**Kick-off: low wooden stool**

Our retail customers want a low, backless wooden stool for one person, for homes short of space. It is a spare seat when guests come, and a footstool or side table the rest of the time. We expect to make 2,000 a year.

What it must do:

- **Sitting height:** 400 to 500 mm above the floor, to suit ordinary tables.
- **Size:** no more than 500 x 400 mm in plan, feet included. The seat is at least 400 x 300 mm.
- **Carrying:** no more than 6.5 kg. People lift it with a hand under each end of the seat, so leave at least 60 mm of free depth there for fingers.
- **Load:** one sitter of 110 kg.
- **Perching:** it must not tip when that sitter's weight comes down as little as 40 mm in from any edge of the seat, corners included.
- **Pushing:** with the same sitter in the middle, it takes a level push of 350 N on the seat from any side. It must not tip, break or work loose.
- **Comfort:** half an hour without a cushion.
- **Side table:** an 80 mm mug stands steady in the middle of the seat.
- **Floor:** on a flat floor, no foot stands more than 1 mm clear.
- **Climate:** heated rooms, with humidity between 35 and 60% over the year. Nothing may split or loosen as the wood moves.
- **Looks and cleaning:** light, natural wood with the grain showing. The top wipes clean and shows no fixings.
- **Delivery:** fully assembled, ready to use.

Layout, joints, species of wood, processes and suppliers are open. Please come back with a design and an honest verdict against each point above.

## Design

I rate the stool a little above the brief: 1,220 N down (124 kg) and 400 N sideways. Three cases matter: the sitter in the middle, the sitter perched near an edge, and the sitter being pushed.

**Feet under a perched sitter**

Three legs would never rock, but they fail on perching. Take the smallest seat allowed, 400 x 300, with feet at the limits of the 500 x 400 plan. At the line 40 mm in from the edge with the single foot, the triangle of feet is only 56 mm wide each side of the middle, and a corner load sits at 160 mm. So there are four legs.

Upright legs clash with the handholds. With 60 mm of finger room, the legs' outer faces stand 20 mm inside a load that is 40 mm from the end. That overturns with 1,079 N x 0.020 m = 22 N·m, and a 6.5 kg stool resists with 12 N·m at most. The legs must therefore lean outward lengthwise. At 7.5 degrees, the outer faces are 153 mm from the middle under the seat and 210 mm at the floor.

Front to back there is no such clash, because nobody needs a handhold there. The legs stand upright in that view, with outer faces 155 mm from the middle under a seat 360 mm deep. All the rails across the depth then have square shoulders, and no joint has a compound angle.

**Frame or socketed legs**

Legs socketed straight into a thick seat would save the aprons. But the seat is solid wood and changes by about 1% across its grain in a year, or 2.8 mm between legs 282 mm apart. Any stretcher across the depth would fight that movement. I choose a glued frame that stands on its own, with the seat laid on it and free to move.

The wood is ash: pale, tough and straight-grained. Legs are 40 x 28 mm, with the wide face to the front. The long aprons and all four stretchers are 28 x 40 mm, so one planed section serves six rails. The short aprons are 22 mm thick.

The long stretchers are centred 88 mm above the floor, where they tie the leaning feet together. With the whole sitter over one leg, the pull is about 1,220 N x 55/328 = 205 N, using the lean between apron and floor and the height between the rails. That is little for a glued tenon 30 mm long.

The side stretchers work harder. A fore-and-aft push of 400 N puts 100 N on each leg. At 0.455 m that is 45.5 N·m at the leg's middle, or 41 N·m at the shoulder, if the apron and seat give no help. The tenon is nominally 32 x 10 mm with round edges, a section modulus of about 1,390 mm³, so it sees 30 MPa. Clear ash breaks in bending at around 100 MPa.

**Four mortises in one leg**

Each leg takes four tenons from two sides. At one height, the two stretcher mortises would run into each other. I set the side stretchers about 256 mm above the floor, well clear of the long ones, so each tenon can be deep.

The aprons cannot be separated like that, since both must meet the seat. The long apron's tenon stops at 19 mm. The short apron is thinner, which moves its tenon outward when its outer face is flush with the leg. That leaves 4.5 mm of wood between the two mortises; a 28 mm short apron would leave 1.5 mm. Both apron tenons sit 4 mm below the rail's middle, which keeps more than 10 mm of wood above them at the leg's top.

Tenons are 0.1 mm thinner than their mortises for glue, with 0.5 mm of room beyond the tip. They stand square to the leg, so a leg slides onto both its long rails in one straight move, and the shoulders set the lean.

**A seat that grows and shrinks**

The seat is 455 x 360 mm, 29 mm thick at the ends and hollowed by 10 mm along its length, which centres the sitter. At 40 mm thick it would add 1.26 kg and take the stool to 6.8 kg. At 25 mm, the pilot holes for my screws would break through the hollow.

In bending it has plenty in hand. With 1,220 N at the middle of a 261 mm span, carried by a single 72 mm board 19 mm thick, the stress is 18 MPa.

Two 8 x 35 mm beech dowels, one in each short apron, fix the seat on its middle line. Four 4 x 40 mm washer-head screws come up through the long aprons and hold its edges down. Their 7 mm holes let the seat move 1.5 mm each way, and the yearly swing there is about 1.4 mm in all. The screws also work when someone perches on an end: 1,220 N acting 35 mm outside the leg tops pulls about 90 N on each of the two far screws.

The panel is five equal boards. An odd number puts the dowels in the middle of a board, and the screws also miss the glue lines.

**Making and assembling**

At 2,000 a year, sawing and routing planed stock on simple fixtures is enough. Leg ends are sawn parallel, and each leg is then mortised lying flat, once on each inner face. Rails are tenoned lying flat from both faces. The cutter leaves round-ended mortises, so the tenons have round edges. The seat panel is drilled and cut out from below, then hollowed from above. Screws and dowels are bought.

The front and rear frames are glued first, each with two legs, an apron and a stretcher. The side rails then join them, and the frame is clamped on a flat plate. It is sanded level, the sole edges are broken, and it is lacquered clear, as is the seat, so that its top wipes clean. The dowels and seat go on, then the stool is turned over for the screws. There is 288 mm between long apron and stretcher for the driver.

**Verdicts**

- Sitting height: met, 455 mm in the middle and 465 mm at the ends.
- Size: met. The seat is 455 x 360 mm and the feet stand inside that.
- Mass: met, 7.8 dm³ of ash at 0.70 kg/dm³ = 5.5 kg. A lighter wood would save about a kilogram.
- Finger room: met, 75 mm at the seat and 70 mm at the apron's lower edge.
- 110 kg sitter: to be tested; the worked stresses are low.
- Perching: met. The load falls 14 mm inside the feet at front and rear, and 22 mm at the ends. On the very front edge, though, about 330 N tips the stool.
- 350 N push, tipping: met, 163 N·m with the push at the seat's highest edge, against 175 N·m front to back, the worse way. The margin is thin: a sitter under about 102 kg would tip at that push.
- 350 N push, joints: to be tested. The glue on the side stretchers' tenons may see roughly 6 to 9 MPa if the shoulders give no help. Under a lengthwise push, the long aprons' shorter tenons take about 20 N·m each, or 33 MPa in the wood, and need the same test. There are no pins or corner blocks behind the glue, so repeated rocking is the main risk. The test must therefore repeat the push many times from every side, and the stool is released only if all joints stay tight.
- Comfort: to be tested.
- Mug: met in the middle, where the hollow under an 80 mm base is 0.3 mm. Near the ends the surface slopes by up to 5 degrees.
- Level feet: to be tested on every frame after gluing.
- Climate: to be tested; the seat has the movement it needs.
- Light wood, plain top: met. All the seat's holes are blind from below.
- Delivered assembled: met.

One trap remains for the workshop. A short apron can go in back to front, and its bevelled top then stands 3 mm above the legs. Each bevel therefore has a 3 mm hole, 2 mm deep, close to its outer edge, where the seat hides it, and the gluer goes by that. It is drilled along with the dowel's hole, in a fixture that takes the leaning apron only one way round.

design.py (build123d, millimetres) builds the pieces and their assembly, and ends with product, the parts list, where each made piece names the folder of its shop programs. Its other words: bodies: what moves as one, the first standing still; joins: how the copies of a body hold; order: each copy with the way it comes from, and how far; carries: the load of its use; yearly: how many are made in a year; spec: the ratings, loads, sizes and flows of such a product.

FILE: design.py
"""Saddle seat stool: a hollowed seat dowelled and screwed onto a glued mortise-and-tenon frame."""
from collections import namedtuple
from math import copysign, cos, hypot, radians, sin, tan

from build123d import *


WOOD = "ash"
HEIGHT = 465
SITTER, SHOVE = 1220, 400  # newtons: the rated load, and a level push on the seat with it

# Seat: one panel, grain along X
SEAT_BOARDS = 5  # of one width, glued edge to edge, so that no joint meets a dowel or screw
SEAT_L, SEAT_D, SEAT_T = 455, 360, 29
SADDLE = 10  # the middle lies so far below the ends
SEAT_CORNER_R, SEAT_EDGE_R = 3, 2

# Frame: the legs splay out toward the ends of the seat at the foot, and stand upright seen from an end
SPLAY = 7.5
LEG_W, LEG_T = 40, 28
FOOT_X, FOOT_Y = 190, 141  # middle of a foot
RAIL_H, RAIL_T = 40, LEG_T  # all rails are flush outside; the side rails lean with the legs
SHORT_APRON_T = 22  # leaves wood between the two mortises in a leg's top
STRETCHER_Z = 88  # middle of a long stretcher, above the floor
SIDE_STRETCHER_AT = 257  # middle of a side stretcher, along the leg
EDGE_R = 1.5  # on the rails
EASE, RUN_OUT = 1, 2  # the legs' chamfer stops so far short of each rail, and the joints close flush
SOLE_EASE = 0.5  # the soles' edges are broken with a sanding block once the frame stands level

# Round-edged tenons, square to their shoulders; drop: below the middle of the rail
Tenon = namedtuple("Tenon", "wide long drop")
TENON_T = 10
LONG_STRETCHER_TENON = Tenon(28, 30, 0)
SIDE_STRETCHER_TENON = Tenon(32, 21, 0)  # takes most of a fore-and-aft shove
LONG_APRON_TENON = Tenon(22, 19, 4)  # stops short of the next mortise
SHORT_APRON_TENON = Tenon(22, 21, 4)  # set low to leave wood at the leg's top
GLUE_PLAY, GLUE_POCKET = 0.1, 0.5  # off each tenon's thickness and width, and room beyond its tip
ROOT_R = 2  # at a tenon's root and on the mortise's mouth, which leads it in

# A dowel in each short apron fixes the seat's middle line
DOWEL_D, DOWEL_L, DOWEL_CHAMFER = 8, 35, 1
DOWEL_X = 143
MARK_D, MARK_DEPTH = 3, 2  # a blind hole in the short apron's top shows the gluer its outer side
MARK_SPOT = (6, 20)  # from the dowel's middle: outward, and along the apron
BITE, TIP_ROOM = 16, 1  # length of a dowel or screw in the seat, and room beyond its end

# Two screws in each long apron hold the seat's edges down; as it swells, their washer heads slide on flat floors over wide holes
SCREW_D, SCREW_L, THREAD_PITCH, POINT_L = 4, 40, 1.8, 4
FLANGE_D, FLANGE_T, HEAD_D, HEAD_H, HEAD_R = 12, 1.5, 8, 3.5, 1.5
SCREW_X = 80
PILOT_D, CLEAR_D, COUNTERBORE_D = 2.8, 7, 16

SIN, COS, TAN = (f(radians(SPLAY)) for f in (sin, cos, tan))
FRAME_H = HEIGHT - SEAT_T
SADDLE_R = (SEAT_L**2 / 4 + SADDLE**2) / (2 * SADDLE)
LEG_L = FRAME_H / COS
APRON_Z = FRAME_H - RAIL_H / 2
SIDE_STRETCHER_X, SHORT_APRON_X = (LEG_W - RAIL_T) / 2, (LEG_W - SHORT_APRON_T) / 2  # from the leg's axis
SHORT_APRON_AT = LEG_L - SHORT_APRON_X * TAN - RAIL_H / 2
SEAT_HOLE_DEPTH, DOWEL_HOLE_DEPTH = BITE + TIP_ROOM, DOWEL_L - BITE + TIP_ROOM
HEAD_Z = FRAME_H + BITE - SCREW_L
COUNTERBORE_DEPTH = HEAD_Z - (FRAME_H - RAIL_H)
SCREW_XS, DOWEL_XS = (SCREW_X, -SCREW_X), (DOWEL_X, -DOWEL_X)
SCREW_SPOTS = [(x, y) for y in (-FOOT_Y, FOOT_Y) for x in SCREW_XS]
DOWEL_SPOTS = [(x, 0) for x in DOWEL_XS]

LEAN = Pos(FOOT_X, 0, 0) * Rot(0, -SPLAY, 0)  # the right-hand end of the frame
SIDE_STRETCHER_PLACE = LEAN * Pos(SIDE_STRETCHER_X, 0, SIDE_STRETCHER_AT) * Rot(0, 0, -90)
SHORT_APRON_PLACE = LEAN * Pos(SHORT_APRON_X, 0, SHORT_APRON_AT) * Rot(0, 0, -90)
DOWEL_HOLE = Plane(SHORT_APRON_PLACE.inverse() * Pos(DOWEL_X, 0, FRAME_H))
SIDE_SHOULDER = Plane((FOOT_Y - LEG_T / 2, 0, 0), x_dir=(0, 0, 1), z_dir=(1, 0, 0))


def long_shoulder(height):
    """The right-hand shoulder of a long rail whose middle is at that height."""
    x = FOOT_X - height * TAN - LEG_W / 2 / COS
    return Plane((x, 0, 0), x_dir=(-SIN, 0, COS), z_dir=(COS, 0, SIN))


def leg_faces(hand):
    """The leg's inner faces, narrow and wide: plane, edges to ease, and for each rail its place along, across, and tenon."""
    stretcher, apron = ((z + LEG_W / 2 * SIN) / COS for z in (STRETCHER_Z, APRON_Z))
    narrow = Plane((-LEG_W / 2, 0, 0), x_dir=(0, 0, 1), z_dir=(-1, 0, 0))
    wide = Plane((0, hand * LEG_T / 2, 0), x_dir=(0, 0, 1), z_dir=(0, hand, 0))
    long_rails = (stretcher, 0, LONG_STRETCHER_TENON), (apron, 0, LONG_APRON_TENON)
    side_rails = (SIDE_STRETCHER_AT, hand * SIDE_STRETCHER_X, SIDE_STRETCHER_TENON), (SHORT_APRON_AT, hand * SHORT_APRON_X, SHORT_APRON_TENON)
    return (narrow, (-LEG_T / 2, LEG_T / 2), long_rails), (wide, (hand * LEG_W / 2,), side_rails)


def eased_spans(rails):
    """Along a leg's edge: from below the foot to the stretcher, and from there to the apron."""
    stretcher, apron = (at for at, _, _ in rails)
    stop = RAIL_H / 2 + RUN_OUT
    return (-LEG_T / 2, stretcher - stop), (stretcher + stop, apron - stop)


def short_apron_section():
    """Across and up: the top is bevelled to lie flat under the seat, the lower edges are eased."""
    y, z = SHORT_APRON_T / 2, RAIL_H / 2
    return [(-y, EASE - z), (EASE - y, -z), (y - EASE, -z), (y, EASE - z), (y, z - y * TAN), (-y, z + y * TAN)]


def joint_edges(piece, plane):
    """Where tenons or mortises meet the face that lies in that plane."""
    return [edge for face in piece.faces().filter_by(plane) for wire in face.inner_wires() for edge in wire.edges()]


def make_seat():
    with BuildPart() as seat:
        with BuildSketch():
            RectangleRounded(SEAT_L, SEAT_D, SEAT_CORNER_R)
        extrude(amount=SEAT_T)
        with BuildSketch(Plane.XZ):
            with Locations((0, SEAT_T - SADDLE + SADDLE_R)):
                Circle(SADDLE_R)
        extrude(amount=SEAT_D, both=True, mode=Mode.SUBTRACT)
        faces = seat.faces().sort_by(SortBy.AREA)
        fillet(faces[-1].edges() + faces[-2].edges(), SEAT_EDGE_R)
        with BuildSketch():
            with Locations(*SCREW_SPOTS):
                Circle(PILOT_D / 2)
            with Locations(*DOWEL_SPOTS):
                Circle(DOWEL_D / 2)
        extrude(amount=SEAT_HOLE_DEPTH, mode=Mode.SUBTRACT)
    return seat.part


def make_leg(hand):
    """Along Z from the middle of the foot; hand is the side (+Y or -Y) of the side rails."""
    x, cut = LEG_W / 2, LEG_W / 2 * TAN
    with BuildPart() as leg:
        with BuildSketch(Plane.XZ):
            Polygon((-x, cut), (x, -cut), (x, LEG_L - cut), (-x, LEG_L + cut), align=None)
        extrude(amount=LEG_T / 2, both=True)
        chamfer(leg.edges().sort_by_distance((x, -hand * LEG_T / 2, LEG_L / 2))[0], EASE)  # the outer edge, which no rail meets
        chamfer(leg.faces().sort_by(Axis.Z)[0].edges(), SOLE_EASE)
        for face, edges, rails in leg_faces(hand):
            for at, across, tenon in rails:
                with BuildSketch(face):
                    with Locations((at - tenon.drop, across)):
                        SlotOverall(tenon.wide, TENON_T)
                extrude(amount=-(tenon.long + GLUE_POCKET), mode=Mode.SUBTRACT)
            fillet(joint_edges(leg, face), ROOT_R)
            with BuildSketch(face):  # stopped chamfers, each with a cone-shaped run-out
                for start, stop in eased_spans(rails):
                    with Locations(*[((start + stop) / 2, edge + copysign(EASE, edge)) for edge in edges]):
                        SlotCenterToCenter(stop - start, 4 * EASE)
            extrude(amount=-1.5 * EASE, taper=45, mode=Mode.SUBTRACT)
    return leg.part


def make_leg_a():
    """Front right and rear left."""
    return make_leg(1)


def make_leg_b():
    """Rear right and front left."""
    return make_leg(-1)


def tenoned_rail(shoulder, tenon, outline=None):
    """Along X, alike at both ends; of the common section unless an outline is given."""
    with BuildPart() as rail:
        with BuildSketch(Plane.YZ):
            if outline:
                Polygon(*outline, align=None)
            else:
                RectangleRounded(RAIL_T, RAIL_H, EDGE_R)
        extrude(amount=FOOT_X)
        split(bisect_by=shoulder, keep=Keep.BOTTOM)
        with BuildSketch(shoulder):
            with Locations((-tenon.drop, 0)):
                SlotOverall(tenon.wide - GLUE_PLAY, TENON_T - GLUE_PLAY)
        extrude(amount=tenon.long)
        fillet(joint_edges(rail, shoulder), ROOT_R)
        mirror(about=Plane.YZ)
    return rail.part


def make_long_stretcher():
    return tenoned_rail(long_shoulder(STRETCHER_Z), LONG_STRETCHER_TENON)


def make_side_stretcher():
    return tenoned_rail(SIDE_SHOULDER, SIDE_STRETCHER_TENON)


def make_long_apron():
    underside = Plane((0, 0, -RAIL_H / 2), x_dir=(1, 0, 0), z_dir=(0, 0, -1))
    with BuildPart() as apron:
        add(tenoned_rail(long_shoulder(APRON_Z), LONG_APRON_TENON))
        with Locations(underside), Locations(*[(x, 0) for x in SCREW_XS]):
            CounterBoreHole(CLEAR_D / 2, COUNTERBORE_D / 2, COUNTERBORE_DEPTH)
    return apron.part


def make_short_apron():
    with BuildPart() as apron:
        add(tenoned_rail(SIDE_SHOULDER, SHORT_APRON_TENON, short_apron_section()))
        with Locations(DOWEL_HOLE):
            Hole(DOWEL_D / 2, DOWEL_HOLE_DEPTH)
        with Locations(DOWEL_HOLE), Locations(MARK_SPOT):
            Hole(MARK_D / 2, MARK_DEPTH)
    return apron.part


def make_dowel():
    """Fluted beech dowel, its upper end at the origin."""
    with BuildPart() as dowel:
        Cylinder(DOWEL_D / 2, DOWEL_L, align=(Align.CENTER, Align.CENTER, Align.MAX))
        chamfer(dowel.edges().filter_by(GeomType.CIRCLE), DOWEL_CHAMFER)
    return dowel.part


def make_screw():
    """Washer-head wood screw, the underside of its head at the origin."""
    r = SCREW_D / 2
    with BuildPart() as screw:
        with BuildSketch(Plane.XZ):
            Polygon((0, 0), (0, -SCREW_L), (r, POINT_L - SCREW_L), (r, 0), align=None)
            Rectangle(FLANGE_D / 2, FLANGE_T, align=Align.MIN)
            Rectangle(HEAD_D / 2, HEAD_H, align=Align.MIN)
        revolve(axis=Axis.Z)
        fillet(screw.faces().sort_by(Axis.Z)[-1].edges(), HEAD_R)
    return screw.part


if __name__ == "__main__":
    seat, leg_a, leg_b = make_seat(), make_leg_a(), make_leg_b()
    long_apron, long_stretcher = make_long_apron(), make_long_stretcher()
    short_apron, side_stretcher = make_short_apron(), make_side_stretcher()
    dowel, screw = make_dowel(), make_screw()
    ends = Rot(0, 0, 0), Rot(0, 0, 180)  # right, left
    sides = -FOOT_Y, FOOT_Y  # front, rear
    assembly = Compound(children=[
        Pos(0, 0, FRAME_H) * seat,  # Seat-1
        *[end * Pos(0, -FOOT_Y, 0) * LEAN * leg_a for end in ends],  # Leg A
        *[end * Pos(0, FOOT_Y, 0) * LEAN * leg_b for end in ends],  # Leg B
        *[Pos(0, y, APRON_Z) * long_apron for y in sides],  # Long apron
        *[Pos(0, y, STRETCHER_Z) * long_stretcher for y in sides],  # Long stretcher
        *[end * SHORT_APRON_PLACE * short_apron for end in ends],  # Short apron
        *[end * SIDE_STRETCHER_PLACE * side_stretcher for end in ends],  # Side stretcher
        *[Pos(x, y, FRAME_H + BITE) * dowel for x, y in DOWEL_SPOTS],  # Seat dowel
        *[Pos(x, y, HEAD_Z) * Rot(180, 0, 0) * screw for x, y in SCREW_SPOTS],  # Seat screw
    ])

MADE = "Seat", "Leg A", "Leg B", "Long apron", "Long stretcher", "Short apron", "Side stretcher"
LONG_RAILS, SIDE_RAILS = ("Long apron", "Long stretcher"), ("Short apron", "Side stretcher")
LONG_FRAMES = {1: ("Leg A-1", "Leg B-2"), 2: ("Leg B-1", "Leg A-2")}  # front, rear: right leg, left leg
END_FRAMES = {1: ("Leg A-1", "Leg B-1"), 2: ("Leg B-2", "Leg A-2")}  # right, left: front leg, rear leg


def long_frame_steps(n):
    right, left = LONG_FRAMES[n]
    return [
        {"put": [right]},
        {"put": [f"{rail}-{n}" for rail in LONG_RAILS], "from": [-COS, 0, -SIN], "travel": LEG_W},
        {"put": [left], "from": [-COS, 0, SIN], "travel": LEG_W},
    ]


product = {
    "name": "Saddle seat stool",
    "yearly": 2000,
    "pieces": {
        **{name: {"folder": name.lower().replace(" ", "_"), "material": WOOD, "finish": WOOD} for name in MADE},
        "Seat dowel": {"bought": f"fluted beech dowel DIN 68150-A {DOWEL_D} x {DOWEL_L}", "material": "beech", "finish": "beech"},
        "Seat screw": {
            "bought": f"washer-head wood screw {SCREW_D} x {SCREW_L}, head {FLANGE_D}, cross recess", "material": "mild steel", "finish": "zinc steel",
            "threads": [{"male": True, "d": SCREW_D, "pitch": -THREAD_PITCH, "from": [0, 0, 0], "to": [0, 0, -SCREW_L]}],
        },
    },
    "bodies": {"stool": ["Seat-1"]},
    "joins": [
        *[[f"{rail}-{n}", leg, "glue"]
          for rails, frames in ((LONG_RAILS, LONG_FRAMES), (SIDE_RAILS, END_FRAMES))
          for rail in rails for n, legs in frames.items() for leg in legs],
        *[[f"Seat dowel-{n}", piece, "glue"] for n in END_FRAMES for piece in (f"Short apron-{n}", "Seat-1")],
    ],
    "order": [
        *long_frame_steps(2),
        {"put": [f"{rail}-{n}" for rail in SIDE_RAILS for n in END_FRAMES], "from": [0, -1, 0], "travel": LEG_W},
        {"group": "front frame", "steps": long_frame_steps(1)},
        {"put": ["@front frame"], "from": [0, -1, 0], "travel": LEG_W},
        {"put": [f"Seat dowel-{n}" for n in END_FRAMES], "from": [0, 0, 1], "travel": DOWEL_L},
        {"put": ["Seat-1"], "from": [0, 0, 1], "travel": SEAT_T},
        # The stool is turned over for its screws
        {"put": [f"Seat screw-{n + 1}" for n in range(len(SCREW_SPOTS))], "from": [0, 0, -1], "travel": SCREW_L + RAIL_H},
    ],
    "carries": [{"on": ["Seat-1"], "newtons": SITTER}],
    "spec": {
        "size": [SEAT_L, SEAT_D, HEIGHT],
        "grams": 5500,  # in ash
        "loads": [
            {"on": "Seat-1", "newtons": round(hypot(SITTER, SHOVE)), "way": way, "at": [0, 0, HEIGHT - SADDLE]}
            for way in ([SHOVE, 0, -SITTER], [0, SHOVE, -SITTER])
        ],
    },
}
